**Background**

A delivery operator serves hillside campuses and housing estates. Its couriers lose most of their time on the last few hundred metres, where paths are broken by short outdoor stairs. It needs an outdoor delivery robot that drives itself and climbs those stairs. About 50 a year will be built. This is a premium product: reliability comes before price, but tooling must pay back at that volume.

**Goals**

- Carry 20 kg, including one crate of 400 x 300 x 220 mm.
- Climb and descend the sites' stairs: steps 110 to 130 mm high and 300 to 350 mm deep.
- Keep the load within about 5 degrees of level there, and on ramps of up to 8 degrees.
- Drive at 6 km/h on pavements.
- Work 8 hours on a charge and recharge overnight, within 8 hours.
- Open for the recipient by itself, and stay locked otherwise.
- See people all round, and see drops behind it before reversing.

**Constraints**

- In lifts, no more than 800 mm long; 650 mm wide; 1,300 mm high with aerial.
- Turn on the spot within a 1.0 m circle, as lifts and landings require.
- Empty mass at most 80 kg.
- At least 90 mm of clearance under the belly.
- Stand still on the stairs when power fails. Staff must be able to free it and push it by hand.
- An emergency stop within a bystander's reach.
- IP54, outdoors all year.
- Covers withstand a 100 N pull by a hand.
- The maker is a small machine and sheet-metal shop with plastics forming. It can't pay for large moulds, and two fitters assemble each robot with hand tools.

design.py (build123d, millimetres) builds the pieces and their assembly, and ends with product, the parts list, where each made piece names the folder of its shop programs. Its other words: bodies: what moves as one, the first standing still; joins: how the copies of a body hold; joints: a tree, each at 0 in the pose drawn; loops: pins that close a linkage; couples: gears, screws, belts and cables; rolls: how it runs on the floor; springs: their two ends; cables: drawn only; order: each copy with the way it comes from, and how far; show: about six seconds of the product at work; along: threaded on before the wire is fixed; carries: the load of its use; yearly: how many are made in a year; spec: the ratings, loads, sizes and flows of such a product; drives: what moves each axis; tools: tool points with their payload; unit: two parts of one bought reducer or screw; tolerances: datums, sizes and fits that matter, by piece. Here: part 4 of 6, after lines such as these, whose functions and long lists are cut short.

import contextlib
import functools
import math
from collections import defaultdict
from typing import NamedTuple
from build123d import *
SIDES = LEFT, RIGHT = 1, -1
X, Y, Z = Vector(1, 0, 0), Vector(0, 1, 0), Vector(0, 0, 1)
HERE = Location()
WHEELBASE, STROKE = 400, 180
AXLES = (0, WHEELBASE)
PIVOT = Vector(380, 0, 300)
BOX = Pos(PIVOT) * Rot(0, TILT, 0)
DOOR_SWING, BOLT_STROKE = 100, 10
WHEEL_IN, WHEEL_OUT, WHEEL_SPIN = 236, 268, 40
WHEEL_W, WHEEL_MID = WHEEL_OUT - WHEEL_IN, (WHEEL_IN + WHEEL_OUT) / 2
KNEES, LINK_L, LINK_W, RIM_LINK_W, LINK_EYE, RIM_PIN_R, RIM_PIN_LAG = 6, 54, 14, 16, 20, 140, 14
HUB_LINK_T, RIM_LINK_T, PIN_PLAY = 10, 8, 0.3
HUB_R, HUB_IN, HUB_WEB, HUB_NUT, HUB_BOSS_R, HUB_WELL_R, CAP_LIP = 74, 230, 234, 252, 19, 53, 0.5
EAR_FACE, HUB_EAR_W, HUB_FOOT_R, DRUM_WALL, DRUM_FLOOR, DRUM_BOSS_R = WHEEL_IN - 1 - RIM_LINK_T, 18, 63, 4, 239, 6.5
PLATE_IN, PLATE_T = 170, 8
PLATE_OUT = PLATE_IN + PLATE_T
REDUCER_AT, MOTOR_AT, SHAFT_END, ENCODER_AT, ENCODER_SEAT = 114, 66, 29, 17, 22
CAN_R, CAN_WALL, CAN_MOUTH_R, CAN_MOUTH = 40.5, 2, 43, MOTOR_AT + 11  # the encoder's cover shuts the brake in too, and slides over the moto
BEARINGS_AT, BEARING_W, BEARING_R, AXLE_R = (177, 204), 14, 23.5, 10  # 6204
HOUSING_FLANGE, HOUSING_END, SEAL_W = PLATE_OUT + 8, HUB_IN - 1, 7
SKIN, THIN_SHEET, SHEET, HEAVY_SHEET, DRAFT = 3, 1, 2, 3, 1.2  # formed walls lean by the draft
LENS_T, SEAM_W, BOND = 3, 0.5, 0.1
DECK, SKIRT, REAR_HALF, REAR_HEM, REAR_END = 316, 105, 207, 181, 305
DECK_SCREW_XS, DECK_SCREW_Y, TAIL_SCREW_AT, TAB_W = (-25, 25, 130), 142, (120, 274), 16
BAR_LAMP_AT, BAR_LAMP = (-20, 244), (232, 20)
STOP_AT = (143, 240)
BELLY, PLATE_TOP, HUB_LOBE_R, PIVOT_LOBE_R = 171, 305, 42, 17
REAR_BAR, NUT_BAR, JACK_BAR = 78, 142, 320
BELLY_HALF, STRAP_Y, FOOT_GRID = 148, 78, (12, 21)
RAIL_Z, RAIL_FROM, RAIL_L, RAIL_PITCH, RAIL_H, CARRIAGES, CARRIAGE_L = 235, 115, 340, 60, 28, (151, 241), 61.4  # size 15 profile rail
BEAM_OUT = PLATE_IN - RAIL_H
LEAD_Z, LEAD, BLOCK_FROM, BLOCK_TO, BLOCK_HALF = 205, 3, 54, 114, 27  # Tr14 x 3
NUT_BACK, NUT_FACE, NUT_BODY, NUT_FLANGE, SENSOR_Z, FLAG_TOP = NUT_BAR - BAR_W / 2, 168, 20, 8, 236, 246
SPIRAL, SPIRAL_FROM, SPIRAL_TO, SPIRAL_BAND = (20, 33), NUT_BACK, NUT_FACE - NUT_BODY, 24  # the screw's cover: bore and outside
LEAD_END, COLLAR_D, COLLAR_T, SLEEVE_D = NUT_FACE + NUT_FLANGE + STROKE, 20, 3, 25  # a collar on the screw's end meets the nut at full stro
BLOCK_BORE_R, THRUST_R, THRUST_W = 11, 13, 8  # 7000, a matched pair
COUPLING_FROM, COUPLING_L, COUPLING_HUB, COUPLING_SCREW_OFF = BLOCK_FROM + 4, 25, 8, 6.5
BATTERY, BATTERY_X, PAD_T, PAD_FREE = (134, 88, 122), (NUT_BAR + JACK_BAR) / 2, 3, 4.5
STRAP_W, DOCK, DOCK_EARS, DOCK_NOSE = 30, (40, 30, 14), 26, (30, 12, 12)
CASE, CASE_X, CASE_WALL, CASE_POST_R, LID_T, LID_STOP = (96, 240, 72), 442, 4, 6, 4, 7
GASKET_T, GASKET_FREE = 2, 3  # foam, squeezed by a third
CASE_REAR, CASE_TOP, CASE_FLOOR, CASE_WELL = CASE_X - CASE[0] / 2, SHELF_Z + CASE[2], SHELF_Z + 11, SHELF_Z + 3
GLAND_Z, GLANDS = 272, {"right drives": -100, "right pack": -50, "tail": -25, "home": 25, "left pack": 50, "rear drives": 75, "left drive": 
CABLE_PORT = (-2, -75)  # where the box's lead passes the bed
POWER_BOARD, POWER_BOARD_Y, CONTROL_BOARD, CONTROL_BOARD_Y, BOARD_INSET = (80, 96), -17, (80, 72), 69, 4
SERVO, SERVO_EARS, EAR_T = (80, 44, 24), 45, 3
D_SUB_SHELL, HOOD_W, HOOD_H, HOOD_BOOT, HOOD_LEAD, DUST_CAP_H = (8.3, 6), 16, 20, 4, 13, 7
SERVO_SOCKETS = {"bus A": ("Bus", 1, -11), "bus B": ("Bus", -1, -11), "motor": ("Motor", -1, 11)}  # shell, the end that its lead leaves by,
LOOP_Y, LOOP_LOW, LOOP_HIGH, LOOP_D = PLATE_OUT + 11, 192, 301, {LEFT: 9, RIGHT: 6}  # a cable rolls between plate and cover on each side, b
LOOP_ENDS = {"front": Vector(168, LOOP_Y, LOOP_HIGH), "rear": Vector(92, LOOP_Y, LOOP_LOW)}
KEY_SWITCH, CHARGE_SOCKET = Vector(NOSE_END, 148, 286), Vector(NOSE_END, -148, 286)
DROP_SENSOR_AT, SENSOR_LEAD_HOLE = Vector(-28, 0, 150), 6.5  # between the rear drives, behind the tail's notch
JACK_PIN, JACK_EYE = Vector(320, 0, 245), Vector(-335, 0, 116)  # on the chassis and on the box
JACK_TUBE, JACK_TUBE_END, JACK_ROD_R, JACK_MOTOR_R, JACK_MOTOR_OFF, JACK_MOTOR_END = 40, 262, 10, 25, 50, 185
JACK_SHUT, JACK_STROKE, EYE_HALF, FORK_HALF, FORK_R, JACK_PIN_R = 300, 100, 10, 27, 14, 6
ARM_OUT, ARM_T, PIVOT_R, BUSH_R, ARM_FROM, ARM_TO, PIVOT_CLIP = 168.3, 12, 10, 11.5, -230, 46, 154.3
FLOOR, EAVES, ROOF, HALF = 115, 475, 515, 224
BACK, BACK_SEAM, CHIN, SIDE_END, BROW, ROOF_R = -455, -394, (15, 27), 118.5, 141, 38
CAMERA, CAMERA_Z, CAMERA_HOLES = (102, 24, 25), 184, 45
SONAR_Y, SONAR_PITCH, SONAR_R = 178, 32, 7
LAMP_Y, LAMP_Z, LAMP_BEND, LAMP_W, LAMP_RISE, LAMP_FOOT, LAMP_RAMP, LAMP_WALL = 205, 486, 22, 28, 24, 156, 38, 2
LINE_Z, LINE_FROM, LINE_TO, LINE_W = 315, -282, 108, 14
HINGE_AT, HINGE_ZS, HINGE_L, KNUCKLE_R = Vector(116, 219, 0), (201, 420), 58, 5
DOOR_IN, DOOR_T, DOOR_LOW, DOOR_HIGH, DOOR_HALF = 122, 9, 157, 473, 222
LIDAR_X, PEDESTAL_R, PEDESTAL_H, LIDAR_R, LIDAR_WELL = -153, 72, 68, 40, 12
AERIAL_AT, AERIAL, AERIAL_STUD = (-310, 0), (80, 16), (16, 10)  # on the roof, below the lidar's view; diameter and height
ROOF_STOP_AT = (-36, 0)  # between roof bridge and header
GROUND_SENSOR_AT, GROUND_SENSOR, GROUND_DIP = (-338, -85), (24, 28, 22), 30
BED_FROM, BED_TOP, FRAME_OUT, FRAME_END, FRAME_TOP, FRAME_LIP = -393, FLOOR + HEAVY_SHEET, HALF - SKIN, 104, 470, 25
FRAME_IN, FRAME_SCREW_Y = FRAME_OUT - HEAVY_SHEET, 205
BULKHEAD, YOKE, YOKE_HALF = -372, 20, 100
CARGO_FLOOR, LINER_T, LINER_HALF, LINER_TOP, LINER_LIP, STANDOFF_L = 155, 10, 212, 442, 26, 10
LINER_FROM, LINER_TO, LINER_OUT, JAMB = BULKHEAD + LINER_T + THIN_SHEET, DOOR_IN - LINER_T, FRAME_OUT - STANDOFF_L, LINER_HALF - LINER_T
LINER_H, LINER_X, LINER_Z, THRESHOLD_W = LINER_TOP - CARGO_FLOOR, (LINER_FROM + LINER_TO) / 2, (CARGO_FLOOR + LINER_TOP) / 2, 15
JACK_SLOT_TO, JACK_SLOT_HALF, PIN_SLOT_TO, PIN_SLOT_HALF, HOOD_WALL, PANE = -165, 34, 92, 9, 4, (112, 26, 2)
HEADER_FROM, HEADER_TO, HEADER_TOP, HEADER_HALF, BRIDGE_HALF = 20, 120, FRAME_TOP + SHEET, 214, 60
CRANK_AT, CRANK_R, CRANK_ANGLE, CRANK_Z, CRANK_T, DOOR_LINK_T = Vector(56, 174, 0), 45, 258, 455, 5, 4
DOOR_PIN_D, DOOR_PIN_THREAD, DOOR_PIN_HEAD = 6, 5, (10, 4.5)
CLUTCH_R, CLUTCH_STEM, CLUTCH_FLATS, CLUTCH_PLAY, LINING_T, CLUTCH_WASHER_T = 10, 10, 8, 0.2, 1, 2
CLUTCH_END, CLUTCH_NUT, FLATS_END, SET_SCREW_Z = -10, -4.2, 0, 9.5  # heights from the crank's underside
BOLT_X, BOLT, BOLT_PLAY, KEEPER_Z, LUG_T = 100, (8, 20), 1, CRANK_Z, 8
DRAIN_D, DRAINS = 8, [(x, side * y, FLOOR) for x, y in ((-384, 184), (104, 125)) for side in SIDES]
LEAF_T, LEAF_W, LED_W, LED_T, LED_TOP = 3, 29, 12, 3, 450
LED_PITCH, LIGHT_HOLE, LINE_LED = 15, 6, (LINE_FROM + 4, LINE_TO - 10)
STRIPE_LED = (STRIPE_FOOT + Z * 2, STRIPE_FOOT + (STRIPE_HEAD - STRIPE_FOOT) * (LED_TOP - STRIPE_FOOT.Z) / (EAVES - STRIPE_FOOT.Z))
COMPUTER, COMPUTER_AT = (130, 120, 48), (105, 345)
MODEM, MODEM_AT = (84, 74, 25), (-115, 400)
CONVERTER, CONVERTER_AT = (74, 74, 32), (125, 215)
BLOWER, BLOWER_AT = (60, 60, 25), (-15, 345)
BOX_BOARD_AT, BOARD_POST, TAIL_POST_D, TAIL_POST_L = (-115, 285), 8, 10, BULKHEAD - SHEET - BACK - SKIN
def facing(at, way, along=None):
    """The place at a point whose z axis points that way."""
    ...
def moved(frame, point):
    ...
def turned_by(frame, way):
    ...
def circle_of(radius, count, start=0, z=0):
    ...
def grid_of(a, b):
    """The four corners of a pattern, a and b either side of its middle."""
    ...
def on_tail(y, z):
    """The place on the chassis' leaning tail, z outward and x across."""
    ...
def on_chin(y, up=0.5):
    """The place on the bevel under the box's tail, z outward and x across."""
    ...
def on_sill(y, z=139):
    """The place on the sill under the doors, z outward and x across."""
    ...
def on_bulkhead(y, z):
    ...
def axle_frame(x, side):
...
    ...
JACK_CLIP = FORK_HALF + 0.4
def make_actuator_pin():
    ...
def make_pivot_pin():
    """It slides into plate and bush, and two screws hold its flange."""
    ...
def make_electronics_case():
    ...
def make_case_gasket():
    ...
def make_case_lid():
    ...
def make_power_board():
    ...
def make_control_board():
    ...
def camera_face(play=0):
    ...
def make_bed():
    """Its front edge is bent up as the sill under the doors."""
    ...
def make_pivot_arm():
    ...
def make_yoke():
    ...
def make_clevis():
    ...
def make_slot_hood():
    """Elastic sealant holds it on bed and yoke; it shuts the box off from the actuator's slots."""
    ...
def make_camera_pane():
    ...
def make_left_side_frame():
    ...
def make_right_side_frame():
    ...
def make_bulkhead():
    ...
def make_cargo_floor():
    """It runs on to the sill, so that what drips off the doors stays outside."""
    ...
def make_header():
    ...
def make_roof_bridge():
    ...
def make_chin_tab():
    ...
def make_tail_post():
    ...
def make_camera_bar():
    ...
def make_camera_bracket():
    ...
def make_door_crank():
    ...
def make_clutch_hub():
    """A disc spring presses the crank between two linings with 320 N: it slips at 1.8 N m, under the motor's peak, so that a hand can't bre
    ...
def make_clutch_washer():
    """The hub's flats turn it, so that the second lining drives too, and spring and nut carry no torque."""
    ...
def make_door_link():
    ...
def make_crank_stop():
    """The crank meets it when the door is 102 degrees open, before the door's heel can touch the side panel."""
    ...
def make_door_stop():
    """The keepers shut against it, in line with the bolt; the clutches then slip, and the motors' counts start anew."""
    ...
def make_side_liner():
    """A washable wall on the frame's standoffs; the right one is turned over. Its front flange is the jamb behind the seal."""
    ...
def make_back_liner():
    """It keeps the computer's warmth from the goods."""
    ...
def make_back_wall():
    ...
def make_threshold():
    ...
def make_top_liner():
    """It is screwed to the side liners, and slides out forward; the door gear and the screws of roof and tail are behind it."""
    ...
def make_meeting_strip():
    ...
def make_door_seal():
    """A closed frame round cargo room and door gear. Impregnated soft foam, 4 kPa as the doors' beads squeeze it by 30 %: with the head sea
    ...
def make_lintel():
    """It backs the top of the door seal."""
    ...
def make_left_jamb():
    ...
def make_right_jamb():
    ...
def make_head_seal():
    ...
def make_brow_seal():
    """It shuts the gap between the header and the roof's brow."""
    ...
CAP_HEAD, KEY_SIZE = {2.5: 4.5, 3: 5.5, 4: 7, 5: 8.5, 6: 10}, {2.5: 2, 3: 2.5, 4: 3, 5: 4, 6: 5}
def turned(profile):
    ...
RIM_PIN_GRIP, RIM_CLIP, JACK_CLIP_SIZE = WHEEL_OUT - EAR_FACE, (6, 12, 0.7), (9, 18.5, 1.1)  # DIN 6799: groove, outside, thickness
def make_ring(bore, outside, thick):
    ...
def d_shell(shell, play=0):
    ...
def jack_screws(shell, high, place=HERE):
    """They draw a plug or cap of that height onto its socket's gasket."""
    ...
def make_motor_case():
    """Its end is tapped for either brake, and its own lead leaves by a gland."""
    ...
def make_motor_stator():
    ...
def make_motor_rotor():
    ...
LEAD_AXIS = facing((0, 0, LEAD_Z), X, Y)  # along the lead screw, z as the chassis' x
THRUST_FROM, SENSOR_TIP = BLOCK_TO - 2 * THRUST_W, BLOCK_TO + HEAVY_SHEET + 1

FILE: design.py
def make_lead_nut():
    with BuildPart() as nut:
        lathe([(7.05, NUT_FACE - NUT_BODY), (BLOCK_BORE_R, NUT_FACE - NUT_BODY), (BLOCK_BORE_R, NUT_FACE), (22, NUT_FACE), (22, NUT_FACE + NUT_FLANGE), (7.05, NUT_FACE + NUT_FLANGE)])
        rounds(circle_of(17, 4, 45, NUT_FACE), Z, 4.5, NUT_FLANGE, CUT)
    return nut.part


def make_spiral_cover():
    """A coiled band, seated at both ends, that spreads over the screw behind the nut as the slide runs out."""
    inner, wall, rise = SPIRAL[0] / 2, (SPIRAL[1] - SPIRAL[0]) / 8, (SPIRAL_TO - SPIRAL_FROM - SPIRAL_BAND) / 3
    with BuildPart() as cover:
        for k in range(4):
            lathe(ring(inner + k * wall, inner + (k + 1) * wall, SPIRAL_FROM + k * rise, SPIRAL_FROM + k * rise + SPIRAL_BAND))
    return cover.part


def make_coupling():
    """Each slit hub has a clamp screw M2.5, whose head looks up."""
    hubs = (COUPLING_FROM + COUPLING_HUB / 2, COUPLING_FROM + COUPLING_L - COUPLING_HUB / 2)
    heads = [(COUPLING_SCREW_OFF, 2, z) for z in hubs]
    with BuildPart() as coupling:
        lathe(ring(4, 10, COUPLING_FROM, COUPLING_FROM + COUPLING_L))
        for at in (8, 12, 16):
            lathe(ring(8, 10, COUPLING_FROM + at, COUPLING_FROM + at + 1), CUT)
        for z in hubs:
            block(0, BLOCK_BORE_R, -0.4, 0.4, z - COUPLING_HUB / 2, z + COUPLING_HUB / 2, CUT)
        rounds(heads, Y, CAP_HEAD[2.5] + 0.3, 10, CUT)
        rounds(heads, Y, CAP_HEAD[2.5], 2.5)
        rounds(heads, -Y, 2.5, 6)
        rounds([Vector(head) + Y for head in heads], Y, KEY_SIZE[2.5], 2, CUT)
    return coupling.part


def make_slide_motor():
    with BuildPart() as motor:
        lathe([(0, BLOCK_FROM - 105), (18, BLOCK_FROM - 105), (18, BLOCK_FROM - 93), (21, BLOCK_FROM - 93), (21, BLOCK_FROM - 36), (20.5, BLOCK_FROM - 35), (21, BLOCK_FROM - 34), (21, BLOCK_FROM),
               (BLOCK_BORE_R - 0.02, BLOCK_FROM), (BLOCK_BORE_R - 0.02, BLOCK_FROM + 2), (4.05, BLOCK_FROM + 2), (4.05, BLOCK_FROM - 15), (0, BLOCK_FROM - 15)])
        rounds(circle_of(17.5, 4, 45, BLOCK_FROM), -Z, 4, 9, CUT)
    return motor.part


def make_slide_motor_shaft():
    return turned(ring(0, 4, BLOCK_FROM - 15, COUPLING_FROM + 11.5))


def make_home_sensor():
    return turned(ring(0, 4, SENSOR_TIP, SENSOR_TIP + 30))


# ---- Bought: levelling actuator; z runs from the lower pin to the rod's eye
def make_actuator_body():
    half = JACK_TUBE / 2
    with BuildPart() as body:
        prism(outline((-13, 20), (-13, -13, 12), (13, -13, 12), (13, 20)), Y, -EYE_HALF, EYE_HALF)
        prism(outline((-half, -JACK_MOTOR_R, 5), (JACK_MOTOR_OFF + JACK_MOTOR_R, -JACK_MOTOR_R, 20), (JACK_MOTOR_OFF + JACK_MOTOR_R, JACK_MOTOR_R, 20), (-half, JACK_MOTOR_R, 5)), Z, 20, 62)
        prism(window(-half, -half, half, half, 3), Z, 62, JACK_TUBE_END)
        prism(window(-half - 3, -half - 3, half + 3, half + 3, 4), Z, JACK_TUBE_END - 7, JACK_TUBE_END)  # the end cap
        rounds([(x, y, JACK_TUBE_END) for x, y in grid_of(half - 4, half - 4)], Z, 7, 2.2)  # its screws
        with PolarLocations(half, 4), Locations((0, -9, 66), (0, 9, 66)):  # the profile's grooves
            Box(3, 3, JACK_TUBE_END - 74, align=UP, mode=CUT)
        rounds([(JACK_MOTOR_OFF, 0, 62)], Z, 2 * JACK_MOTOR_R - 4, 38)
        rounds([(0, 0, JACK_TUBE_END)], -Z, 2 * JACK_ROD_R + 0.1, JACK_TUBE_END - 70, CUT)
        rounds([(0, -EYE_HALF, 0)], Y, 2 * JACK_PIN_R, 2 * EYE_HALF, CUT)
    return body.part


def make_actuator_motor():
    with BuildPart() as motor:
        with Locations((JACK_MOTOR_OFF, 0, 100)):
            Cylinder(JACK_MOTOR_R, JACK_MOTOR_END - 100, align=UP)
        fillet(motor.edges().group_by(Axis.Z)[-1], 4)
        with Locations((JACK_MOTOR_OFF, 0, JACK_MOTOR_END)):
            add(make_ring(2 * JACK_MOTOR_R - 1, 2 * JACK_MOTOR_R + 1, 0.8).moved(Pos(0, 0, -14)), mode=CUT)  # the seam of its end shield
            with GridLocations(1, 30, 1, 2):
                Cylinder(3.5, 2, align=UP)  # the tie bolts' heads
    return motor.part


def make_actuator_rod():
    """The eye is at the origin."""
    with BuildPart() as rod:
        rounds([(0, 0, JACK_ROD_R)], -Z, 2 * JACK_ROD_R, JACK_SHUT - 70 + JACK_ROD_R)
        prism(outline((-11, -JACK_SHUT), (11, -JACK_SHUT), (11, JACK_ROD_R, 10.5), (-11, JACK_ROD_R, 10.5)), Y, -FORK_HALF, FORK_HALF, Mode.INTERSECT)
        rounds([(0, -EYE_HALF, 0)], Y, 2 * JACK_PIN_R, 2 * EYE_HALF, CUT)
    return rod.part


def make_pivot_bush():
    return turned([(PIVOT_R, -10), (BUSH_R - 0.2, -10), (BUSH_R, -9.4), (BUSH_R, 0), (15, 0), (15, 1.5), (PIVOT_R, 1.5)])


# ---- Bought: electrics
def make_eared_case(size, ears, fins=0):
    """A unit that stands on z = 0 on a plate, with a screw in each ear."""
    length, width, high = size
    with BuildPart() as case:
        extrude(window(-ears - 5, -min(width / 2, 16), ears + 5, min(width / 2, 16), 3), amount=EAR_T)
        extrude(window(-length / 2, -width / 2, length / 2, width / 2, 3), amount=high)
        if fins:
            with Locations((0, 0, high)), GridLocations(1, (width - 8) / fins, 1, fins):
                Box(length, (width - 8) / fins / 2, high / 3, mode=CUT)
        rounds([(side * ears, 0, 0) for side in SIDES], Z, CLEARANCE[4], EAR_T, CUT)
    return case.part


def make_servo_drive():
    with BuildPart() as drive:
        add(make_eared_case(SERVO, SERVO_EARS))
        for socket, (shell, _, _) in SERVO_SOCKETS.items():
            extrude(socket_place(socket) * d_shell(shell), amount=D_SUB_SHELL[1])
            screws = jack_screws(shell, 0, socket_place(socket))
            rounds(screws.seats, screws.way, screws.d, screws.length + 0.3, CUT)
    return drive.part


def make_blower():
    """It stirs the sealed bay's air over the computer, so that shell, roof and bed all give off heat."""
    with BuildPart() as blower:
        add(make_eared_case(BLOWER, BLOWER[0] / 2 + 6))
        rounds([(0, 0, 5)], Z, 38, BLOWER[2], CUT)
        block(-BLOWER[0], 0, -6, 26, 5, BLOWER[2] - 2, CUT)
    return blower.part


def dock_nose(play=0):
    return window(-DOCK_NOSE[0] / 2 - play, -DOCK_NOSE[1] / 2 - play, DOCK_NOSE[0] / 2 + play, DOCK_NOSE[1] / 2 + play, 2 + play)


def make_pack_dock():
    """It stands on the strap. A pack is lifted onto it from below, and comes out again when the belly plate is off."""
    with BuildPart() as dock:
        extrude(dock_nose(), amount=-DOCK_NOSE[2])
        chamfer(dock.edges().group_by(Axis.Z)[0], 1.5)
        add(make_eared_case(DOCK, DOCK_EARS))
    return dock.part


def make_battery():
    with BuildPart() as pack:
        Box(*BATTERY, align=UP)
        block(-BATTERY[0], BATTERY[0], -STRAP_W / 2 - 0.2, STRAP_W / 2 + 0.2, BATTERY[2] - SHEET, BATTERY[2], CUT)
        fillet([edge for edge in pack.edges().filter_by(Axis.Y) if abs(edge.center().Y) < 1], 4)
        prism(dock_nose(0.1), Z, BATTERY[2] - DOCK_NOSE[2] - 0.5, BATTERY[2], CUT)
    return pack.part


def make_stop_body():
    """22 mm push button, IEC 60947-5-1; the panel's face is at z = 0."""
    return turned([(0, -14), (11, -14), (11, 0), (22, 0), (22, 4), (20, 6), (8.05, 6), (8.05, -8), (0, -8)])


def make_stop_head():
    return turned([(0, -3), (8, -3), (8, 11), (20, 11), (20, 22, 3), (12, 26, 10), (0, 26)])


def make_stop_contacts():
    with BuildPart() as contacts:
        block(-15, 15, -18, 18, -47, -10)
        rounds([(0, 0, -14)], Z, 22, 4, CUT)
    return contacts.part


def make_key_switch_body():
    """The panel's face is at z = 0."""
    return turned([(0, -32), (8, -32), (8, -16), (9.5, -16), (9.5, 0), (11, 0), (11, 1.5), (10, 2.5), (6.05, 2.5), (6.05, -14), (0, -14)])


def make_key_switch_barrel():
    with BuildPart() as barrel:
        rounds([(0, 0, 2.5)], -Z, 12, 16.5)
        block(-0.9, 0.9, -3.5, 3.5, -10, 2.5, CUT)
    return barrel.part


def make_charge_socket():
    """The panel's back is at z = 0."""
    return turned([(0, -13), (3.5, -13), (3.5, -9), (8, -9), (8, -3), (10, -3), (10, 0), (8, 0), (8, 10), (6, 10), (6, 1), (0, 1)])


def make_socket_cap():
    return turned([(0, -6), (6, -6), (6, 0), (7.5, 0), (7.5, 3), (0, 3)])


def make_led_strip(length):
    with BuildPart() as led:
        Box(length, LED_W, LED_T, align=UP)
    return led.part


def make_tail_led_strip():
    low, bend = LAMP_FOOT + LAMP_RAMP + 6, LAMP_BEND - LED_W / 2
    with BuildPart() as led:
        prism(strip([(-LAMP_Y, low), (-LAMP_Y, LAMP_Z, bend), (LAMP_Y, LAMP_Z, bend), (LAMP_Y, low)], LED_W), X, BACK - LED_T, BACK)
    return led.part


def make_camera():
    """Two M3 in its back, which is at z = 0."""
    with BuildPart() as camera:
        extrude(camera_face(), amount=CAMERA[2])
        rounds([(x, 0, CAMERA[2]) for x in (-32, -12, 18, 34)], -Z, 9, 1, CUT)
        rounds([(side * CAMERA_HOLES / 2, 0, 0) for side in SIDES], Z, 3, 6, CUT)
    return camera.part


def make_sonar():
    """Sender and receiver end flush with the outside of a 3 mm wall, which is at z = 0."""
    with BuildPart() as sonar:
        block(-25, 25, -8, 8, -13, -3)
        rounds([(side * SONAR_PITCH / 2, 0, 0) for side in SIDES], -Z, 2 * SONAR_R, 3)
    return sonar.part


def make_ground_sensor():
    """It looks back and down. The chassis' one sees the ground from 0.15 to 1 m behind the rear axle, at any wheelbase; the box's one watches the deck that the tail comes down on."""
    (length, width, high), dip = GROUND_SENSOR, math.radians(GROUND_DIP)
    face = facing(((high * math.tan(dip) - length) / 2, 0, -high / 2 - 2), (-math.cos(dip), 0, -math.sin(dip)), Y)
    with BuildPart() as sensor:
        extrude(window(-length / 2, -width / 2, length / 2, width / 2, 2), amount=-high)
        split(bisect_by=Plane(face), keep=Keep.BOTTOM)
        with Locations(face), GridLocations(12, 0, 2, 1):
            Cylinder(4.5, 2, mode=CUT)
        rounds([(0, side * 9, 0) for side in SIDES], -Z, 3, 7, CUT)
    return sensor.part


LIDAR_WINDOW, LIDAR_TOP = (WELL_FLOOR + 18, WELL_FLOOR + 54), WELL_FLOOR + 71


def make_lidar_base():
    with BuildPart() as base:
        lathe(ring(0, LIDAR_R, WELL_FLOOR, LIDAR_WINDOW[0]))
        rounds(circle_of(30, 4, 45, WELL_FLOOR), Z, 3, 8, CUT)
    return base.part


def make_lidar_window():
    return turned(ring(0, LIDAR_R - 2, *LIDAR_WINDOW))


def make_lidar_cap():
    with BuildPart() as cap:
        lathe(ring(0, LIDAR_R + 1, LIDAR_WINDOW[1], LIDAR_TOP - 9))
        with Locations((0, 0, LIDAR_TOP - 9)), PolarLocations(LIDAR_R - 11.1, 24):
            Box(24, 2.5, 9, align=UP)
    return cap.part


def make_aerial():
    """It lies on the roof, and its lead leaves by the stud."""
    (d, high), (stud, long) = AERIAL, AERIAL_STUD
    return turned([(0, -long), (stud / 2, -long), (stud / 2, 0), (d / 2, 0), (d / 2, high, 6), (0, high)])


# ---- Bought: door gear
def hinge_half(plate, middle):
    """The pin's axis is z; the frame's leaf has the outer knuckles and the pin."""
    reach = HINGE_L / 4
    with BuildPart() as leaf:
        block(*plate, -HINGE_L / 2, HINGE_L / 2)
        rounds([(0, 0, -HINGE_L / 2)], Z, 2 * KNUCKLE_R, HINGE_L)
        for start, length in ((reach, reach), (-2 * reach, reach)) if middle else ((-reach - 0.1, 2 * reach + 0.2),):
            rounds([(0, 0, start)], Z, 2 * KNUCKLE_R + 0.4, length, CUT)
        rounds([(0, 0, -HINGE_L / 2)], Z, 4 + 0.1 * middle, HINGE_L, CUT if middle else Mode.ADD)
        with Locations(Pos(-HINGE_AT - Z * HINGE_ZS[0])):
            clear_holes(DOOR_SCREWS[LEFT]) if middle else tapped_through(LEAF_SCREWS[LEFT])
    return leaf.part


def make_frame_leaf():
    return hinge_half((-26, 0, FRAME_IN - HINGE_AT.Y - LEAF_T, FRAME_IN - HINGE_AT.Y), False)


def make_door_leaf():
    return hinge_half((DOOR_IN - HINGE_AT.X - LEAF_T, DOOR_IN - HINGE_AT.X, -LEAF_W, 0), True)


def make_door_motor():
    """Its face is at z = 0 and its shaft points to -z; the can lies toward -y."""
    with BuildPart() as motor:
        prism(window(-16, -31, 16, 15, 3), Z, 0, 25)
        rounds([(0, -31, 12.5)], -Y, 24.4, 31)
        rounds([(0, 0, 0)], Z, 6.1, 12, CUT)
        rounds([(k * 9, y, 0) for y in (-25, 8) for k in SIDES], Z, 3, 5, CUT)
    return motor.part


def make_door_motor_shaft():
    with BuildPart() as shaft:
        rounds([(0, 0, 12)], -Z, 5.98, 26)
        block(-3, 3, 2.5, 3, -14, -3, CUT)
    return shaft.part


def make_latch_case():
    with BuildPart() as case:
        block(-26, 26, -13, 13, 0, 5)
        block(-15, 15, -13, 13, 0, 34)
        block(-BOLT[1] / 2 - 0.1, BOLT[1] / 2 + 0.1, -BOLT[0] / 2 - 0.1, BOLT[0] / 2 + 0.1, 0, 20 + BOLT_STROKE, CUT)
        block(-12, 12, -BOLT[0] / 2 - 0.1, BOLT[0] / 2 + 0.1, 16, 20 + BOLT_STROKE, CUT)
        rounds([(side * 20, 0, 0) for side in SIDES], Z, 3, 5, CUT)
    return case.part


def make_latch_bolt():
    with BuildPart() as bolt:
        block(-BOLT[1] / 2, BOLT[1] / 2, -BOLT[0] / 2, BOLT[0] / 2, KEEPER_Z + 1 - HEADER_TOP, 20)
        block(-11.8, 11.8, -BOLT[0] / 2, BOLT[0] / 2, 16, 20)
        chamfer(bolt.edges().group_by(Axis.Z)[0], 1.5)
    return bolt.part


def make_insert():
    return turned(ring(2.5, 3, -LUG_T, 0))


# ---- Assembly: each copy's place, body, joins and step
PLACES, BODIES, JOINS, STEPS = defaultdict(list), defaultdict(list, front=[]), [], [[]]


def xyz(vector):
    return [round(v, 4) for v in Vector(vector)]


class Bench(NamedTuple):
    """Copies go on this body, with places and ways in this frame. A way is where a piece comes from."""
    body: str
    frame: Location = HERE

    def copy(self, name, place=HERE):
        PLACES[name].append(self.frame * place)
        BODIES[self.body].append(f"{name}-{len(PLACES[name])}")
        return BODIES[self.body][-1]

    def step(self, copies, *moves, **words):
        moves = [turned_by(self.frame, move) for move in moves]
        way = {"path": [xyz(move) for move in moves]} if len(moves) > 1 else {"from": xyz(moves[0].normalized()), "travel": round(moves[0].length)} if moves else {}
        STEPS[-1].append({"put": copies, **way, **words})
        return copies

    def put(self, name, *moves, at=HERE, aside=None, **joins):
        """One copy, or one at each of a list of places; press=, glue= and so on name what it is joined to."""
        copies = self.step([self.copy(name, place) for place in (at if isinstance(at, list) else [at])], *moves, **({"aside": aside} if aside else {}))
        JOINS.extend([copy, other, how] for how, other in joins.items() for copy in copies)
        return copies[0]

    def screw(self, *sets, via=(), **words):
        """via: the rest of the way out, where the screws go in inside something."""
        for screws in sets:
            self.step([self.copy(screws.name, facing(seat, -screws.way)) for seat in screws.seats], -screws.way * (screws.length + 6), *via, **words)

    def dowel(self, into, *sets):
        for dowels in sets:
            self.put(dowels.kind, -dowels.way * (dowels.length + 6), at=[facing(seat, dowels.way) for seat in dowels.seats], press=into)

    def clinch(self, name, sheet, *sets):
        """Pressed in from the sheet's far face; a nut stands on it, a stud or standoff passes through."""
        for screws in sets:
            self.put(name, screws.way * (STUD_L + 3), at=[facing(spot, screws.way * (1 if name == "Clinch nut" else -1)) for spot in screws.far_face()], press=sheet)

    @contextlib.contextmanager
    def group(self, name, *moves, **words):
        STEPS.append([])
        yield
        steps = STEPS.pop()
        STEPS[-1].append({"group": name, "steps": steps})
        self.step(["@" + name], *moves, **words)


FRONT, REAR, SCREW, CARGO = Bench("front"), Bench("rear"), Bench("lead screw", LEAD_AXIS), Bench("box", BOX)
NAME = {LEFT: "left", RIGHT: "right"}
CORNERS = [(end, x, side) for end, x in zip(("rear", "front"), AXLES) for side in SIDES]


def shifted(side, inner, outer):
    """Moves a piece that is drawn on the left, between inner and outer, to that side."""
    return Pos(0, (side - 1) / 2 * (inner + outer), 0)


def corner_benches(end, x, side):
    frame, spin = axle_frame(x, side), Rot(0, 0, WHEEL_SPIN)
    return Bench(end, frame), Bench(f"{NAME[side]} {end} wheel", frame * spin), Bench(f"{NAME[side]} {end} rotor", frame)


def bearing(name, fixed, turning, at, move):
    return fixed.step([fixed.copy(f"{name} outer ring", Pos(0, 0, at)), turning.copy(f"{name} inner ring", Pos(0, 0, at))], move)


def wheel_drive(end, x, side):
    fixed, wheel, rotor = corner_benches(end, x, side)
    with fixed.group(f"{NAME[side]} {end} axle", Z * 45):
        housing = fixed.put("Bearing housing")
        rings = [bearing("Wheel bearing", fixed, wheel, BEARINGS_AT[0], Z * 60)]
        fixed.put("Bearing spacer", Z * 45)
        wheel.put("Axle sleeve", Z * 45)
        rings.append(bearing("Wheel bearing", fixed, wheel, BEARINGS_AT[1], Z * 30))
        fixed.put("Bore circlip", Z * 15, at=Pos(0, 0, AXLE_COLLAR), snap=housing)
        fixed.put("Shaft seal", Z * 12, at=Pos(0, 0, HOUSING_END) * Rot(180, 0, 0), press=housing)
        axle = wheel.put("Stub axle", Z * 90)
        wheel.put("Shaft circlip", -Z * 32, at=Pos(0, 0, BEARINGS_AT[0] - 1.2), snap=axle)
        wheel.put("Reducer key", X * 45)
        wheel.put("Hub key", X * 45)
        # The seats are H7 and k6: the outer rings are a push fit, and lie between shoulder and circlip
        JOINS.extend(join for outer, inner in rings for join in ([outer, housing, "press"], [inner, axle, "press"]))
    with fixed.group(f"{NAME[side]} {end} drive", -Z * 35):
        fixed.step([fixed.copy("Reducer case"), rotor.copy("Reducer input"), wheel.copy("Reducer output")])
        motor = Bench(end, motor_frame(x, side))
        *_, shaft = motor.step([motor.copy("Wheel motor case"), motor.copy("Wheel motor stator"), rotor.copy("Wheel motor rotor")], -Z * 32)
        fixed.screw(MOTOR_SCREWS)
        motor.step([motor.copy(f"{end.title()} brake body"), rotor.copy(f"{end.title()} brake disc")], -Z * 42)
        motor.screw(BRAKE_SCREWS[end])
        rotor.put("Encoder magnet", -Z * 10, at=Pos(0, 0, SHAFT_END - 3), glue=shaft)  # magnetised across its diameter
        with motor.group(f"{NAME[side]} {end} encoder", -Z * 60):
            cover = motor.put("Encoder cover")
            motor.put("Grommet", -Y * 20, at=facing((0, -CAN_R, ENCODER_LEAD_Z), -Y), press=cover)
            motor.put("Encoder board", Z * 50, at=Pos(0, 0, ENCODER_SEAT))
            motor.screw(ENCODER_SCREWS, via=(Z * 40,))
            motor.put("O-ring", Z * 15, at=Pos(0, 0, sum(CAN_GROOVE[:2]) / 2))
        motor.screw(*CAN_SCREWS)
    fixed.screw(HOUSING_SCREWS)


def link_place(a, b, z):
    return facing((a.X, a.Y, z), Z, (b - a).normalized())


def bushed_link(bench, name, bush, place, eyes):
    with bench.group(f"{name.lower()} {len(PLACES[name]) + 1}", -Z * 15):
        link = bench.put(name, at=place)
        bench.put(bush, Z * 15, at=[place * Pos(x, 0, 0) for x in eyes], press=link)


def road_wheel(end, x, side):
    """The left wheels are turned over, so that all spokes sweep the same way."""
    wheel = corner_benches(end, x, side)[1]
    hubs, knees, rims = ([moved(Rot(0, 0, k * 360 / KNEES), mirrored(pin, -side)) for k in range(KNEES)] for pin in (HUB_PIN, KNEE_PIN, RIM_PIN))
    with wheel.group(f"{NAME[side]} {end} wheel", Z * 50):
        wheel.put("Hub")
        with wheel.group(f"{NAME[side]} {end} tyre", Z * 45):
            wheel.put("Elastic wheel", at=Pos(0, 0, WHEEL_MID) * Rot(90 + 90 * side, 0, 0))
            for a, b in zip(knees, rims):
                place = link_place(a, b, EAR_FACE)
                bushed_link(wheel, "Rim link", "Rim bush", place, [LINK_L])
                pin = wheel.put("Rim pin", Z * 50, at=Pos(b + Z * WHEEL_OUT))
                wheel.put("Rim clip", turned_by(place, Y) * 15, at=place * Pos(LINK_L, 0, -RIM_CLIP[2]), snap=pin)
        for a, b in zip(hubs, knees):
            bushed_link(wheel, "Hub link", "Link bush", link_place(a, b, EAR_FACE - HUB_LINK_T - PIN_PLAY / 2), [0, LINK_L])
        wheel.screw(HUB_PINS, Screws("Knee pin", HUB_PINS.d, RIM_LINK_T, Z, [p + Z * EAR_FACE for p in knees]), via=(-Z * HUB_LINK_T,))
    wheel.put("Axle washer", Z * 20, at=Pos(0, 0, HUB_NUT))
    wheel.put("Axle nut, thread lock", Z * 20, at=Pos(0, 0, HUB_NUT + 3))
    wheel.put("Hub cap", Z * 10)
    wheel.screw(CAP_SCREWS)


def plug_in(bench, *drives):
    for drive in drives:
        for socket, (shell, _, _) in SERVO_SOCKETS.items():
            place, capped = DRIVE_SPOTS[drive] * socket_place(socket), (drive, socket) in CAPPED
            bench.put("Bus cap" if capped else f"{shell} plug", turned_by(place, Z) * 12, at=place)
            bench.screw(jack_screws(shell, DUST_CAP_H if capped else HOOD_H, place))


def loop_clamp(bench, side):
    at, inward = LOOP_ENDS[bench.body], Z if bench is REAR else -Z
    bench.put(f"Loop clamp {LOOP_D[side]}", side * Y * 20, at=facing((at.X, side * PLATE_OUT, at.Z), side * Y, inward))
    bench.screw(LOOP_SCREWS[bench.body][side])

def rear_side(side):
    REAR.put("Rear plate", at=shifted(side, PLATE_IN, PLATE_OUT))
    wheel_drive("rear", AXLES[0], side)
    REAR.put("Beam spacer", Z * 100, at=shifted(side, BEAM_OUT, PLATE_IN))
    with REAR.group(f"{NAME[side]} slide", Z * 100):
        rail = Pos(0, side * BEAM_OUT, RAIL_Z) * Rot(-side * 90, 0, 0)
        beam = REAR.put("Slide beam", at=Pos(Z * RAIL_Z) * Rot(90 - 90 * side, 0, 0) * Pos(-Z * RAIL_Z))
        _, *carriages = REAR.step([REAR.copy("Profile rail", rail), *[FRONT.copy("Rail carriage", rail * Pos(x, 0, 0)) for x in CARRIAGES]], side * Y * 20)
        screws = RAIL_SCREWS[side]
        REAR.screw(screws._replace(seats=screws.seats[4:]), CATCH_SCREWS[side])
        REAR.screw(screws._replace(seats=screws.seats[:4]), aside={carriages[0]: [STROKE + 20, 0, 0], carriages[1]: [STROKE, 0, 0]})
    REAR.dowel(beam, BEAM_DOWELS[side])
    REAR.screw(BEAM_SCREWS[side])
    loop_clamp(REAR, side)


def front_side(side):
    with FRONT.group(f"{NAME[side]} front side", side * Y * 170):
        FRONT.put("Front plate", at=shifted(side, PLATE_IN, PLATE_OUT))
        wheel_drive("front", AXLES[1], side)
        FRONT.put("Servo drive", -side * Y * 30, at=SERVO_SPOTS[side])
        FRONT.screw(*PLATE_EARS[side], COVER_POSTS[side])
        plug_in(FRONT, f"{NAME[side]} front", *["actuator"] * (side == RIGHT))
        loop_clamp(FRONT, side)
    FRONT.screw(CARRIAGE_SCREWS[side], BAR_SCREWS[NUT_BAR][side], BAR_SCREWS[JACK_BAR][side], SHELF_SCREWS[side])


def slide_drive():
    along, fixed = Bench("front", LEAD_AXIS), Bench("rear", LEAD_AXIS)
    REAR.put("Screw block")
    with REAR.group("lead screw", X * 70):
        screw = SCREW.put("Lead screw")
        rings = [bearing("Screw bearing", fixed, SCREW, THRUST_FROM + k * THRUST_W, -Z * 50) for k in (1, 0)]
        SCREW.put("Lock nut, thread lock", -Z * 35, at=Pos(0, 0, THRUST_FROM - 5))
        coupling = SCREW.put("Coupling", -Z * 20, clamp=screw)
        JOINS.extend([inner, screw, "press"] for _, inner in rings)
    fixed.put("Spiral seat", Z * 255, glue=REAR.put("Bearing cover", X * 255))
    JOINS.append([coupling, fixed.step([fixed.copy("Slide motor"), SCREW.copy("Slide motor shaft")], -Z * 25)[1], "clamp"])
    REAR.screw(GEAR_MOTOR_SCREWS, KEY_HOLE_PLUG)
    fixed.put("Spiral cover", Z * 250)
    with FRONT.group("nut", X * 250):
        FRONT.put("Nut bracket")
        along.put("Lead nut", Z * 30)
        FRONT.screw(NUT_SCREWS)
        along.put("Home sensor", Z * 50, at=Pos(0, SENSOR_Z - LEAD_Z, 0))
        along.put("Sensor nut", -Z * 10, at=Pos(0, SENSOR_Z - LEAD_Z, SENSOR_TIP))
        FRONT.screw(HOME_STOPS)
    SCREW.put("Stop collar", Z * 10, at=Pos(0, 0, LEAD_END))
    Bench(SCREW.body).screw(COLLAR_SCREW)


def electronics_case():
    FRONT.put("Electronics case", Z * 20)
    FRONT.screw(CASE_SCREWS, CASE_POSTS)
    FRONT.put("Contactor", Z * 60, at=CONTACTOR_SPOT)
    FRONT.screw(CONTACTOR_SCREWS)
    FRONT.put("Power board", Z * 50, at=Pos(CASE_X, POWER_BOARD_Y, CASE_FLOOR + BOARD_POST))
    FRONT.put("Control board", Z * 50, at=Pos(CASE_X, CONTROL_BOARD_Y, CASE_FLOOR + BOARD_POST))
    FRONT.screw(CASE_BOARD_SCREWS)
    FRONT.put("Cable gland", -X * 20, at=[facing((CASE_REAR, y, GLAND_Z), -X, Z) for y in GLANDS.values()])
    for name, spot in CASE_SOCKETS.items():
        socket, kind = Bench("front", spot), {"box lead": "Power", "key": "Key", "charge": "Charge lead"}[name]
        socket.put(f"{kind} socket", Z * 20)
        socket.step([socket.copy(f"{kind} plug"), socket.copy(f"{kind} plug ring")], Z * 15)
    FRONT.put("Case gasket", Z * 10)
    FRONT.put("Case lid", Z * 10)
    FRONT.screw(LID_SCREWS)


def actuator_pin(bench, at, open_side):
    place = facing(at, -Y, X)
    pin = bench.put("Actuator pin", Y * 60, open_side * Z * 40, at=place)
    bench.put("E-clip", open_side * Z * 25, at=place * Pos(0, 0, JACK_CLIP) * Rot(0, 0, 90 - 90 * open_side), snap=pin)


def stop_button(bench, head):
    body, _ = bench.step([bench.copy("Stop button body"), Bench(head, bench.frame).copy("Stop button head")], Z * 25)
    bench.put("Stop button nut", -Z * 20, at=Pos(0, 0, -SKIN - 6))
    bench.put("Stop button contacts", -Z * 20, press=body)  # it clips on by its own latch


def chassis():
    with REAR.group("left rear side"):
        rear_side(LEFT)
    with REAR.group("slide drive", -Y * 200):
        slide_drive()
        REAR.dowel(REAR.put("Cross bar", -Z * 20), *BAR_DOWELS[REAR_BAR].values())
        REAR.screw(feet_on(REAR_BAR))
    with REAR.group("rear deck", Z * 40):
        deck = REAR.put("Rear deck")
        REAR.clinch("Clinch stud", deck, TAIL_TAB_NUTS, *DECK_NUTS)
        REAR.clinch("Clinch nut", deck, *DECK_SCREWS.values())
        REAR.put("Servo drive", -Z * 30, at=SERVO_SPOTS["deck"])
        REAR.put("Braking resistor", -Z * 30, at=RESISTOR_SPOT)
        REAR.put("Tail tab", -Z * 45, at=[HERE, Pos(0, -2 * TAIL_SCREW_AT[0], 0)])
        REAR.screw(TAIL_TAB_NUTS, *DECK_NUTS)
        plug_in(REAR, "left rear", "right rear", "slide")
    with REAR.group("right rear side", -Y * 170):
        rear_side(RIGHT)
    REAR.screw(*BAR_SCREWS[REAR_BAR].values(), *DECK_SCREWS.values())

    FRONT.dowel(FRONT.put("Cross bar", -Z * 80, at=Pos(NUT_BAR - REAR_BAR, 0, 0)), *BAR_DOWELS[NUT_BAR].values())
    FRONT.screw(feet_on(NUT_BAR))
    with FRONT.group("actuator foot", X * 65, -Z * 100):
        FRONT.dowel(FRONT.put("Cross bar", at=Pos(JACK_BAR - REAR_BAR, 0, 0)), *BAR_DOWELS[JACK_BAR].values())
        bracket = FRONT.put("Actuator bracket", Z * 20)
        FRONT.screw(feet_on(JACK_BAR))
    FRONT.put("Screw sleeve", X * 200, at=LEAD_AXIS, glue=bracket)
    with FRONT.group("electronics", X * 130):
        FRONT.clinch("Clinch nut", FRONT.put("Shelf"), *SHELF_SCREWS.values())
        electronics_case()
    for side in SIDES:
        front_side(side)
    for side in SIDES:
        with FRONT.group(f"{NAME[side]} dock", Z * 140):
            FRONT.clinch("Clinch stud", FRONT.put("Battery strap", at=shifted(side, STRAP_Y, STRAP_Y)), DOCK_NUTS[side])
            FRONT.put("Pack dock", Z * 25, at=DOCK_SPOTS[side])
            FRONT.screw(DOCK_NUTS[side])
    FRONT.screw(STRAP_SCREWS)

    jack, rod = Bench("actuator", JACK), Bench("actuator rod", JACK * Pos(0, 0, JACK_REACH.length))
    FRONT.step([jack.copy("Actuator body"), jack.copy("Actuator motor"), rod.copy("Actuator rod")], Z * 100)
    actuator_pin(FRONT, JACK_PIN, 1)
    with REAR.group("rear cover", -X * 400):
        cover, lamp = REAR.put("Rear cover"), Bench("rear", on_tail(*BAR_LAMP_AT))
        stop_button(Bench("rear", on_tail(*STOP_AT)), "stop button")
        lamp.put("Bar lens", Z * 10, glue=cover)
        lamp.put("Bar LED strip", -Z * 20, at=Pos(0, 0, -SKIN - LED_T), glue=cover)
        REAR.put("Notch return", X * 20, at=on_tail(0, SKIRT), glue=cover)
    REAR.screw(REAR_COVER_SCREWS, TAIL_SCREWS)


def box_frame():
    bed = CARGO.put("Bed")
    CARGO.clinch("Clinch stud", bed, FLOOR_POSTS, TAB_NUTS, CAMERA_NUTS)
    CARGO.put("Cable gland", -Z * 20, at=facing((*CABLE_PORT, FLOOR), -Z))
    CARGO.put("Gland nut", Z * 15, at=Pos(*CABLE_PORT, BED_TOP))
    CARGO.put("Drain valve", -Z * 10, at=[Pos(spot) for spot in DRAINS], press=bed)
    CARGO.put("Camera pane", -X * 10, Z * 50, at=on_sill(0) * Pos(0, 0, -HEAVY_SHEET - PANE[2]), glue=bed)
    for side in SIDES:
        with CARGO.group(f"{NAME[side]} arm", -Z * 20):
            arm = CARGO.put("Pivot arm", at=shifted(side, ARM_OUT - ARM_T, ARM_OUT))
            CARGO.put("Pivot bush", side * Y * 15, at=facing((0, side * ARM_OUT, 0), side * Y), press=arm)
    CARGO.screw(ARM_SCREWS)
    for side in SIDES:
        CARGO.put(f"{NAME[side].title()} wedge cover", -Z * 140)
        CARGO.screw(WEDGE_SIDE_SCREWS[side])
    CARGO.screw(WEDGE_SCREWS)
    with CARGO.group("yoke", Z * 45):
        CARGO.put("Yoke")
        CARGO.put("Clevis", X * 15)
        CARGO.screw(CLEVIS_SCREWS)
    CARGO.screw(YOKE_SCREWS)
    CARGO.put("Slot hood", Z * 45, glue=bed)
    CARGO.put("Ground sensor", -Z * 30, at=Pos(*GROUND_SENSOR_AT, FLOOR))
    CARGO.screw(GROUND_SCREWS)
    CARGO.put("Ultrasonic sensor", turned_by(on_sill(0), -Z) * 8, Z * 50, at=[on_sill(side * SONAR_Y) for side in SIDES], glue=bed)
    with CARGO.group("front camera", Z * 50):
        CARGO.put("Camera bracket")
        CARGO.put("Depth camera", X * 10, at=FRONT_CAMERA)
        CARGO.screw(CAMERA_SCREWS[1])
    CARGO.screw(CAMERA_NUTS, FLOOR_POSTS)
    with CARGO.group("bulkhead", Z * 40):
        bulkhead = CARGO.put("Bulkhead")
        CARGO.clinch("Clinch stud", bulkhead, *BAY_NUTS)
        CARGO.clinch("Clinch standoff", bulkhead, BOX_BOARD_SCREWS)
    CARGO.screw(BULKHEAD_SCREWS)
    for side in SIDES:
        with CARGO.group(f"{NAME[side]} side frame", side * Y * 40):
            frame, (foot, head) = CARGO.put(f"{NAME[side].title()} side frame"), STRIPE_LED
            CARGO.clinch("Clinch stud", frame, FLANGE_NUTS[side])
            CARGO.clinch("Clinch nut", frame, FRAME_SCREWS[side], HEADER_SCREWS.on(side), BRIDGE_SCREWS.on(side))
            CARGO.clinch("Clinch standoff", frame, LINER_SCREWS[side])
            CARGO.put("Line LED strip", -side * Y * 30, at=facing((sum(LINE_LED) / 2, side * FRAME_IN, LINE_Z), -side * Y, X), glue=frame)
            CARGO.put("Stripe LED strip", -side * Y * 30, at=facing((foot + head) / 2 + side * Y * FRAME_IN, -side * Y, (head - foot).normalized()), glue=frame)
        CARGO.screw(FRAME_SCREWS[side])
    CARGO.screw(*FLANGE_NUTS.values())
    CARGO.put("Chin tab", Z * 15, at=[HERE, Pos(0, -2 * CHIN_SCREWS.seats[0].Y, 0)])
    CARGO.screw(TAB_NUTS)
    for name, at, screws in zip(("Computer", "Modem", "Converter", "Blower"), (COMPUTER_AT, MODEM_AT, CONVERTER_AT, BLOWER_AT), BAY_NUTS):
        CARGO.put(name, -X * 80, at=on_bulkhead(*at))
        CARGO.screw(screws)
    CARGO.put("Control board", -X * 80, at=on_bulkhead(*BOX_BOARD_AT) * Pos(0, 0, BOARD_POST))
    CARGO.screw(BOX_BOARD_SCREWS)


def door_clutch(crank):
    crank.put("Clutch hub", -Z * 15)
    crank.put("Set screw, thread lock", Y * 12, at=facing((0, 8.5, SET_SCREW_Z), Y))
    for name, z in (("Clutch lining", CRANK_T), ("Door crank", 0), ("Clutch lining", -LINING_T), ("Clutch washer", -LINING_T - CLUTCH_WASHER_T), ("Disc spring", CLUTCH_NUT), ("Lock nut, thread lock", CLUTCH_NUT - 5)):
        crank.put(name, -Z * 20, at=Pos(0, 0, z))


def standing_open(*sides):
    return {copy: xyz(turned_by(BOX, X * 200 + side * Y * 220)) for side in sides for copy in BODIES[f"{NAME[side]} door"]}


def box_fittings():
    with CARGO.group("tail", -X * 100):
        shell = CARGO.put("Tail shell")
        CARGO.put("Tail post", X * 80, at=[facing(seat + X * SKIN, X) for seat in SHELL_SCREWS.seats])
        CARGO.screw(SHELL_SCREWS)
        CARGO.put("Ultrasonic sensor", turned_by(on_chin(0), -Z) * 60, at=[on_chin(side * SONAR_Y) for side in SIDES], glue=shell)
        with CARGO.group("tail panel", -X * 30):
            CARGO.put("Tail panel")
            with CARGO.group("rear camera", X * 35):
                CARGO.put("Camera bar")
                CARGO.put("Depth camera", -X * 10, at=REAR_CAMERA)
                CARGO.screw(CAMERA_SCREWS[0])
            CARGO.screw(CAMERA_BAR_SCREWS)
        CARGO.screw(PANEL_SCREWS)
    CARGO.screw(POST_SCREWS, CHIN_SCREWS)
    floor = CARGO.put("Cargo floor", Z * 25, X * 520)
    CARGO.screw(FLOOR_SCREWS)
    slide_in = (Z * 3, X * 520)
    foam = CARGO.put("Back liner", *slide_in, at=facing((BULKHEAD, 0, LINER_Z), X, Y), glue="Bulkhead-1")
    CARGO.put("Back wall", *slide_in, glue=foam)
    for side in SIDES:
        CARGO.put("Side liner", *slide_in, at=Pos(Z * LINER_Z) * Rot(90 - 90 * side, 0, 0) * Pos(-Z * LINER_Z))
        CARGO.screw(LINER_SCREWS[side], via=(-side * Y * 20, X * 520))
    threshold = CARGO.put("Threshold", Z * 2, X * 40, glue=floor)
    with CARGO.group("header", Z * 60):
        header = CARGO.put("Header")
        CARGO.put("Brow seal", X * 25, at=Pos((HEADER_TO + BROW - 1.5) / 2, 0, EAVES + 1), glue=header)
        lintel = CARGO.put("Lintel", -Z * 10, glue=header)
        cranks = [Bench(f"{NAME[side]} crank", BOX * link_place(mirrored(CRANK_AT, side), mirrored(CRANK_PIN, side), CRANK_Z)) for side in SIDES]
        for side, crank in zip(SIDES, cranks):
            motor = Pos(mirrored(CRANK_AT, side) + Z * HEADER_TOP) * Rot(0, 0, 90 - 90 * side)
            CARGO.step([CARGO.copy("Door motor", motor), crank.copy("Door motor shaft", Pos(0, 0, HEADER_TOP - CRANK_Z))], Z * 35)
        CARGO.step([CARGO.copy("Latch solenoid", LATCH_SPOT), Bench("latch bolt", BOX).copy("Latch bolt", LATCH_SPOT)], Z * 35)
        CARGO.put("Crank stop", -Z * 10, at=[HERE, Pos(0, -2 * CRANK_STOP_SCREWS.seats[0][1], 0)])
        stop = CARGO.put("Door stop", -Z * 10)
        CARGO.put("Door sensor", -X * 25, at=[facing(spot, -X) for spot in DOOR_SENSOR_SPOTS.values()], glue=stop)
        CARGO.screw(DOOR_MOTOR_SCREWS, LATCH_SCREWS, CRANK_STOP_SCREWS, DOOR_STOP_SCREWS)
        for crank in cranks:
            door_clutch(crank)
    with CARGO.group("roof bridge", Z * 20):
        bridge = CARGO.put("Roof bridge")
        CARGO.put("Panel grommet", Z * 15, at=Pos(LIDAR_X, 0, ROOF - SKIN), snap=bridge)  # folded into its hole
    CARGO.screw(HEADER_SCREWS, BRIDGE_SCREWS)
    jambs = [CARGO.put(f"{NAME[side].title()} jamb", side * Y * 40, glue=f"{NAME[side].title()} side frame-1") for side in SIDES]
    JOINS.extend([filler, wall, "glue"] for k, filler in enumerate(jambs, 1) for wall in (f"Side liner-{k}", "Bed-1", floor, header))
    seal = CARGO.put("Door seal", X * 40, at=facing((LINER_TO, 0, (CARGO_FLOOR + FRAME_TOP) / 2), X, Y), glue=threshold)
    JOINS.extend([seal, backing, "glue"] for backing in ("Side liner-1", "Side liner-2", lintel, *jambs))
    with CARGO.group("roof", Z * 50):
        roof = CARGO.put("Roof")
        CARGO.put("Roof post", -Z * 20, at=[Pos(x, y, HEADER_TOP) for x, y, _ in ROOF_SCREWS.seats], glue=roof)
        CARGO.put("Aerial", Z * 25, at=Pos(*AERIAL_AT, ROOF))
        CARGO.put("Gland nut", -Z * 15, at=Pos(*AERIAL_AT, ROOF - SKIN - 5))
        stop_button(Bench("box", BOX * Pos(*ROOF_STOP_AT, ROOF)), "roof stop button")
    with CARGO.group("lidar", Z * 20):
        pedestal = CARGO.put("Pedestal", at=LIDAR)
        CARGO.put("Pedestal gasket", -Z * 10, at=Pos(LIDAR_X, 0, ROOF + GASKET_T - GASKET_FREE), glue=pedestal)
        CARGO.put("O-ring", Z * 15, at=Pos(LIDAR_X, 0, sum(WELL_GROOVE[:2]) / 2))
        CARGO.step([CARGO.copy(f"Lidar {part}", LIDAR) for part in ("base", "window", "cap")], Z * 25)
        CARGO.screw(LIDAR_SCREWS, PEDESTAL_POSTS)
    CARGO.screw(PEDESTAL_SCREWS, ROOF_SCREWS, via=(-Z * 60, X * 400))

    for side in SIDES:
        door, crank, link = (Bench(f"{NAME[side]} {body}", BOX) for body in ("door", "crank", "door link"))
        with CARGO.group(f"{NAME[side]} door", X * 60, aside={"Latch bolt-1": xyz(turned_by(BOX, Z * BOLT_STROKE))}):
            leaf = door.put(f"{NAME[side].title()} door")
            door.put("Insert", -Z * 15, at=facing(DOOR_PINS[side][1], -Z), press=leaf)  # melted in
            door.put("Door magnet", -X * 10, at=facing(DOOR_SENSOR_SPOTS[side], X), glue=leaf)
            if side == LEFT:
                door.put("Meeting strip", -Y * 10, glue=leaf)
            for z in HINGE_ZS:
                hinge = Pos(mirrored(HINGE_AT, side) + Z * z) * Rot(90 - 90 * side, 0, 0)
                CARGO.step([CARGO.copy("Hinge frame leaf", hinge), door.copy("Hinge door leaf", hinge)], -X * 20)
            door.screw(DOOR_SCREWS[side])
            link.put("Door link", -Z * 10, at=link_place(*DOOR_PINS[side], CRANK_Z - DOOR_LINK_T - PIN_PLAY / 2))
            door.screw(Screws("Door pin", DOOR_PIN_THREAD, LUG_T, Z, DOOR_PINS[side][1:]))
        CARGO.screw(LEAF_SCREWS[side])
        crank.screw(Screws("Crank pin", DOOR_PIN_THREAD, CRANK_T, Z, DOOR_PINS[side][:1]), via=(-Z * 60, -side * Y * 230, X * 150), **({"aside": standing_open(LEFT)} if side == RIGHT else {}))
    with CARGO.group("top liner", X * 520, aside=standing_open(*SIDES)):
        top = CARGO.put("Top liner")
        CARGO.clinch("Clinch nut", top, CEILING_SCREWS)
        CARGO.put("Head seal", X * 15, at=facing((LINER_TO, 0, LINER_TOP - LINER_T / 2), X, Y), glue=top)
    CARGO.screw(CEILING_SCREWS, via=(-Z * 20, X * 520), aside=standing_open(*SIDES))

    for side in SIDES:
        with CARGO.group(f"{NAME[side]} side panel", side * Y * 40):  # the lenses are bonded over its rows of holes, and come off with it
            panel = CARGO.put(f"{NAME[side].title()} side panel")
            CARGO.put("Line lens", side * Y * 15, at=Pos(0, side * (HALF + LENS_T / 2), 0), glue=panel)
            CARGO.put(f"{NAME[side].title()} stripe lens", side * Y * 40, glue=panel)
        CARGO.screw(SIDE_SCREWS[side], SIDE_PINS[side])
    CARGO.put("Tail LED strip", -X * 30, glue=shell)
    CARGO.put("Tail lens", -X * 30, glue=shell)

def robot():
    chassis()
    with CARGO.group("box frame", Z * 160):
        box_frame()
    for side in SIDES:
        axis = Bench("front", facing((PIVOT.X, 0, PIVOT.Z), side * Y, -side * X))
        pin = axis.put("Pivot pin", Z * 35)
        FRONT.screw(PIVOT_SCREWS[side])
        axis.put("Shaft circlip", -Z * 10, at=Pos(0, 0, PIVOT_CLIP), snap=pin)
    actuator_pin(CARGO, JACK_EYE, -1)
    for side in SIDES:
        FRONT.put(f"{NAME[side].title()} front cover", side * Y * 200)
        FRONT.screw(COVER_SCREWS[side], HEM_SCREWS[side])
    with FRONT.group("nose", X * 100):
        FRONT.put("Nose cover")
        switch, socket = (Bench("front", facing(at, X, Y)) for at in (KEY_SWITCH, CHARGE_SOCKET))
        switch.step([switch.copy("Key switch body"), switch._replace(body="key switch").copy("Key switch barrel")], Z * 40)
        switch.put("Key switch nut", -Z * 35, at=Pos(0, 0, -SKIN - 2.5))
        socket.put("Charge socket", -Z * 20, at=Pos(0, 0, -SKIN))
        socket.put("Socket nut", Z * 15)
        socket.put("Socket cap", Z * 15, at=Pos(0, 0, 10 - SKIN))
    FRONT.screw(NOSE_SCREWS)
    box_fittings()
    for corner in CORNERS:
        road_wheel(*corner)
    FRONT.put("Battery", -Z * 140, at=[Pos(BATTERY_X, side * STRAP_Y, BELLY + PAD_T) for side in SIDES])
    with FRONT.group("belly plate", -Z * 80):
        belly = FRONT.put("Belly plate")
        FRONT.put("Battery pad", Z * 15, at=[Pos(BATTERY_X, side * STRAP_Y, BELLY) for side in SIDES], glue=belly)
    FRONT.screw(BELLY_SCREWS)
    with REAR.group("rear guard", -Z * 80):
        REAR.clinch("Clinch stud", REAR.put("Rear guard"), DROP_NUTS)
        REAR.put("Sensor bracket", Z * 20)
        REAR.put("Ground sensor", -X * 30, at=Pos(DROP_SENSOR_AT))
        REAR.screw(DROP_NUTS, DROP_SCREWS)
    REAR.screw(GUARD_SCREWS)


robot()


def placed(name, piece):
    return [place * piece for place in PLACES[name]]


if __name__ == "__main__":
    assembly = Compound(children=[
        *placed("Rear cover", make_rear_cover()),  # Rear cover
        *placed("Nose cover", make_nose_cover()),  # Nose cover
        *placed("Roof", make_roof()),  # Roof
        *placed("Tail shell", make_tail_shell()),  # Tail shell
        *placed("Left side panel", make_left_side_panel()),  # Left side panel
        *placed("Right side panel", make_right_side_panel()),  # Right side panel
        *placed("Tail panel", make_tail_panel()),  # Tail panel
        *placed("Left wedge cover", make_left_wedge_cover()),  # Left wedge cover
        *placed("Right wedge cover", make_right_wedge_cover()),  # Right wedge cover
        *placed("Left door", make_left_door()),  # Left door
        *placed("Right door", make_right_door()),  # Right door
        *placed("Left front cover", make_left_front_cover()),  # Left front cover
        *placed("Right front cover", make_right_front_cover()),  # Right front cover
        *placed("Bed", make_bed()),  # Bed
        *placed("Pedestal", make_pedestal()),  # Pedestal
        *placed("Tail lens", make_tail_lens()),  # Tail lens
        *placed("Bar lens", make_bar_lens()),  # Bar lens
        *placed("Line lens", make_line_lens()),  # Line lens
        *placed("Left stripe lens", make_left_stripe_lens()),  # Left stripe lens
        *placed("Right stripe lens", make_right_stripe_lens()),  # Right stripe lens
        *placed("Elastic wheel", make_elastic_wheel()),  # Elastic wheel
        *placed("Hub", make_hub()),  # Hub
        *placed("Hub cap", make_hub_cap()),  # Hub cap
        *placed("Bearing housing", make_bearing_housing()),  # Bearing housing
        *placed("Encoder cover", make_encoder_cover()),  # Encoder cover
        *placed("Rear plate", make_rear_plate()),  # Rear plate
        *placed("Front plate", make_front_plate()),  # Front plate
        *placed("Hub link", make_hub_link()),  # Hub link
        *placed("Rim link", make_rim_link()),  # Rim link
        *placed("Door link", make_door_link()),  # Door link
        *placed("Stub axle", make_stub_axle()),  # Stub axle
        *placed("Pivot pin", make_pivot_pin()),  # Pivot pin
        *placed("Actuator pin", make_actuator_pin()),  # Actuator pin
        *placed("Bearing cover", make_bearing_cover()),  # Bearing cover
        *placed("Door crank", make_door_crank()),  # Door crank
        *placed("Clutch hub", make_clutch_hub()),  # Clutch hub
        *placed("Bearing spacer", make_bearing_spacer()),  # Bearing spacer
        *placed("Axle sleeve", make_axle_sleeve()),  # Axle sleeve
        *placed("Cross bar", make_cross_bar()),  # Cross bar
        *placed("Slide beam", make_slide_beam()),  # Slide beam
        *placed("Beam spacer", make_beam_spacer()),  # Beam spacer
        *placed("Screw block", make_screw_block()),  # Screw block
        *placed("Nut bracket", make_nut_bracket()),  # Nut bracket
        *placed("Actuator bracket", make_actuator_bracket()),  # Actuator bracket
        *placed("Electronics case", make_electronics_case()),  # Electronics case
        *placed("Pivot arm", make_pivot_arm()),  # Pivot arm
        *placed("Yoke", make_yoke()),  # Yoke
        *placed("Clevis", make_clevis()),  # Clevis
        *placed("Tail post", make_tail_post()),  # Tail post
        *placed("Rear deck", make_rear_deck()),  # Rear deck
        *placed("Shelf", make_shelf()),  # Shelf
        *placed("Battery strap", make_battery_strap()),  # Battery strap
        *placed("Tail tab", make_tail_tab()),  # Tail tab
        *placed("Notch return", make_notch_return()),  # Notch return
        *placed("Screw sleeve", make_screw_sleeve()),  # Screw sleeve
        *placed("Spiral seat", make_spiral_seat()),  # Spiral seat
        *placed("Sensor bracket", make_sensor_bracket()),  # Sensor bracket
        *placed("Case lid", make_case_lid()),  # Case lid
        *placed("Left side frame", make_left_side_frame()),  # Left side frame
        *placed("Right side frame", make_right_side_frame()),  # Right side frame
        *placed("Bulkhead", make_bulkhead()),  # Bulkhead
        *placed("Cargo floor", make_cargo_floor()),  # Cargo floor
        *placed("Header", make_header()),  # Header
        *placed("Roof bridge", make_roof_bridge()),  # Roof bridge
        *placed("Chin tab", make_chin_tab()),  # Chin tab
        *placed("Camera bar", make_camera_bar()),  # Camera bar
        *placed("Camera bracket", make_camera_bracket()),  # Camera bracket
        *placed("Rear guard", make_rear_guard()),  # Rear guard
        *placed("Belly plate", make_belly_plate()),  # Belly plate
        *placed("Side liner", make_side_liner()),  # Side liner
        *placed("Back liner", make_back_liner()),  # Back liner
        *placed("Top liner", make_top_liner()),  # Top liner
        *placed("Back wall", make_back_wall()),  # Back wall
        *placed("Threshold", make_threshold()),  # Threshold
        *placed("Head seal", make_head_seal()),  # Head seal
        *placed("Brow seal", make_brow_seal()),  # Brow seal
        *placed("Slot hood", make_slot_hood()),  # Slot hood
        *placed("Camera pane", make_camera_pane()),  # Camera pane
        *placed("Crank stop", make_crank_stop()),  # Crank stop
        *placed("Door stop", make_door_stop()),  # Door stop
        *placed("Left jamb", make_left_jamb()),  # Left jamb
        *placed("Right jamb", make_right_jamb()),  # Right jamb
        *placed("Lintel", make_lintel()),  # Lintel
        *placed("Door seal", make_door_seal()),  # Door seal
        *placed("Meeting strip", make_meeting_strip()),  # Meeting strip
        *placed("Battery pad", make_battery_pad()),  # Battery pad
        *placed("Case gasket", make_case_gasket()),  # Case gasket
        *placed("Pedestal gasket", make_pedestal_gasket()),  # Pedestal gasket
        *placed("Clutch washer", make_clutch_washer()),  # Clutch washer
        *placed("Power board", make_power_board()),  # Power board
        *placed("Control board", make_control_board()),  # Control board
        *placed("Encoder board", make_encoder_board()),  # Encoder board
        *placed("Wheel motor case", make_motor_case()),  # Wheel motor case
        *placed("Wheel motor stator", make_motor_stator()),  # Wheel motor stator
        *placed("Wheel motor rotor", make_motor_rotor()),  # Wheel motor rotor
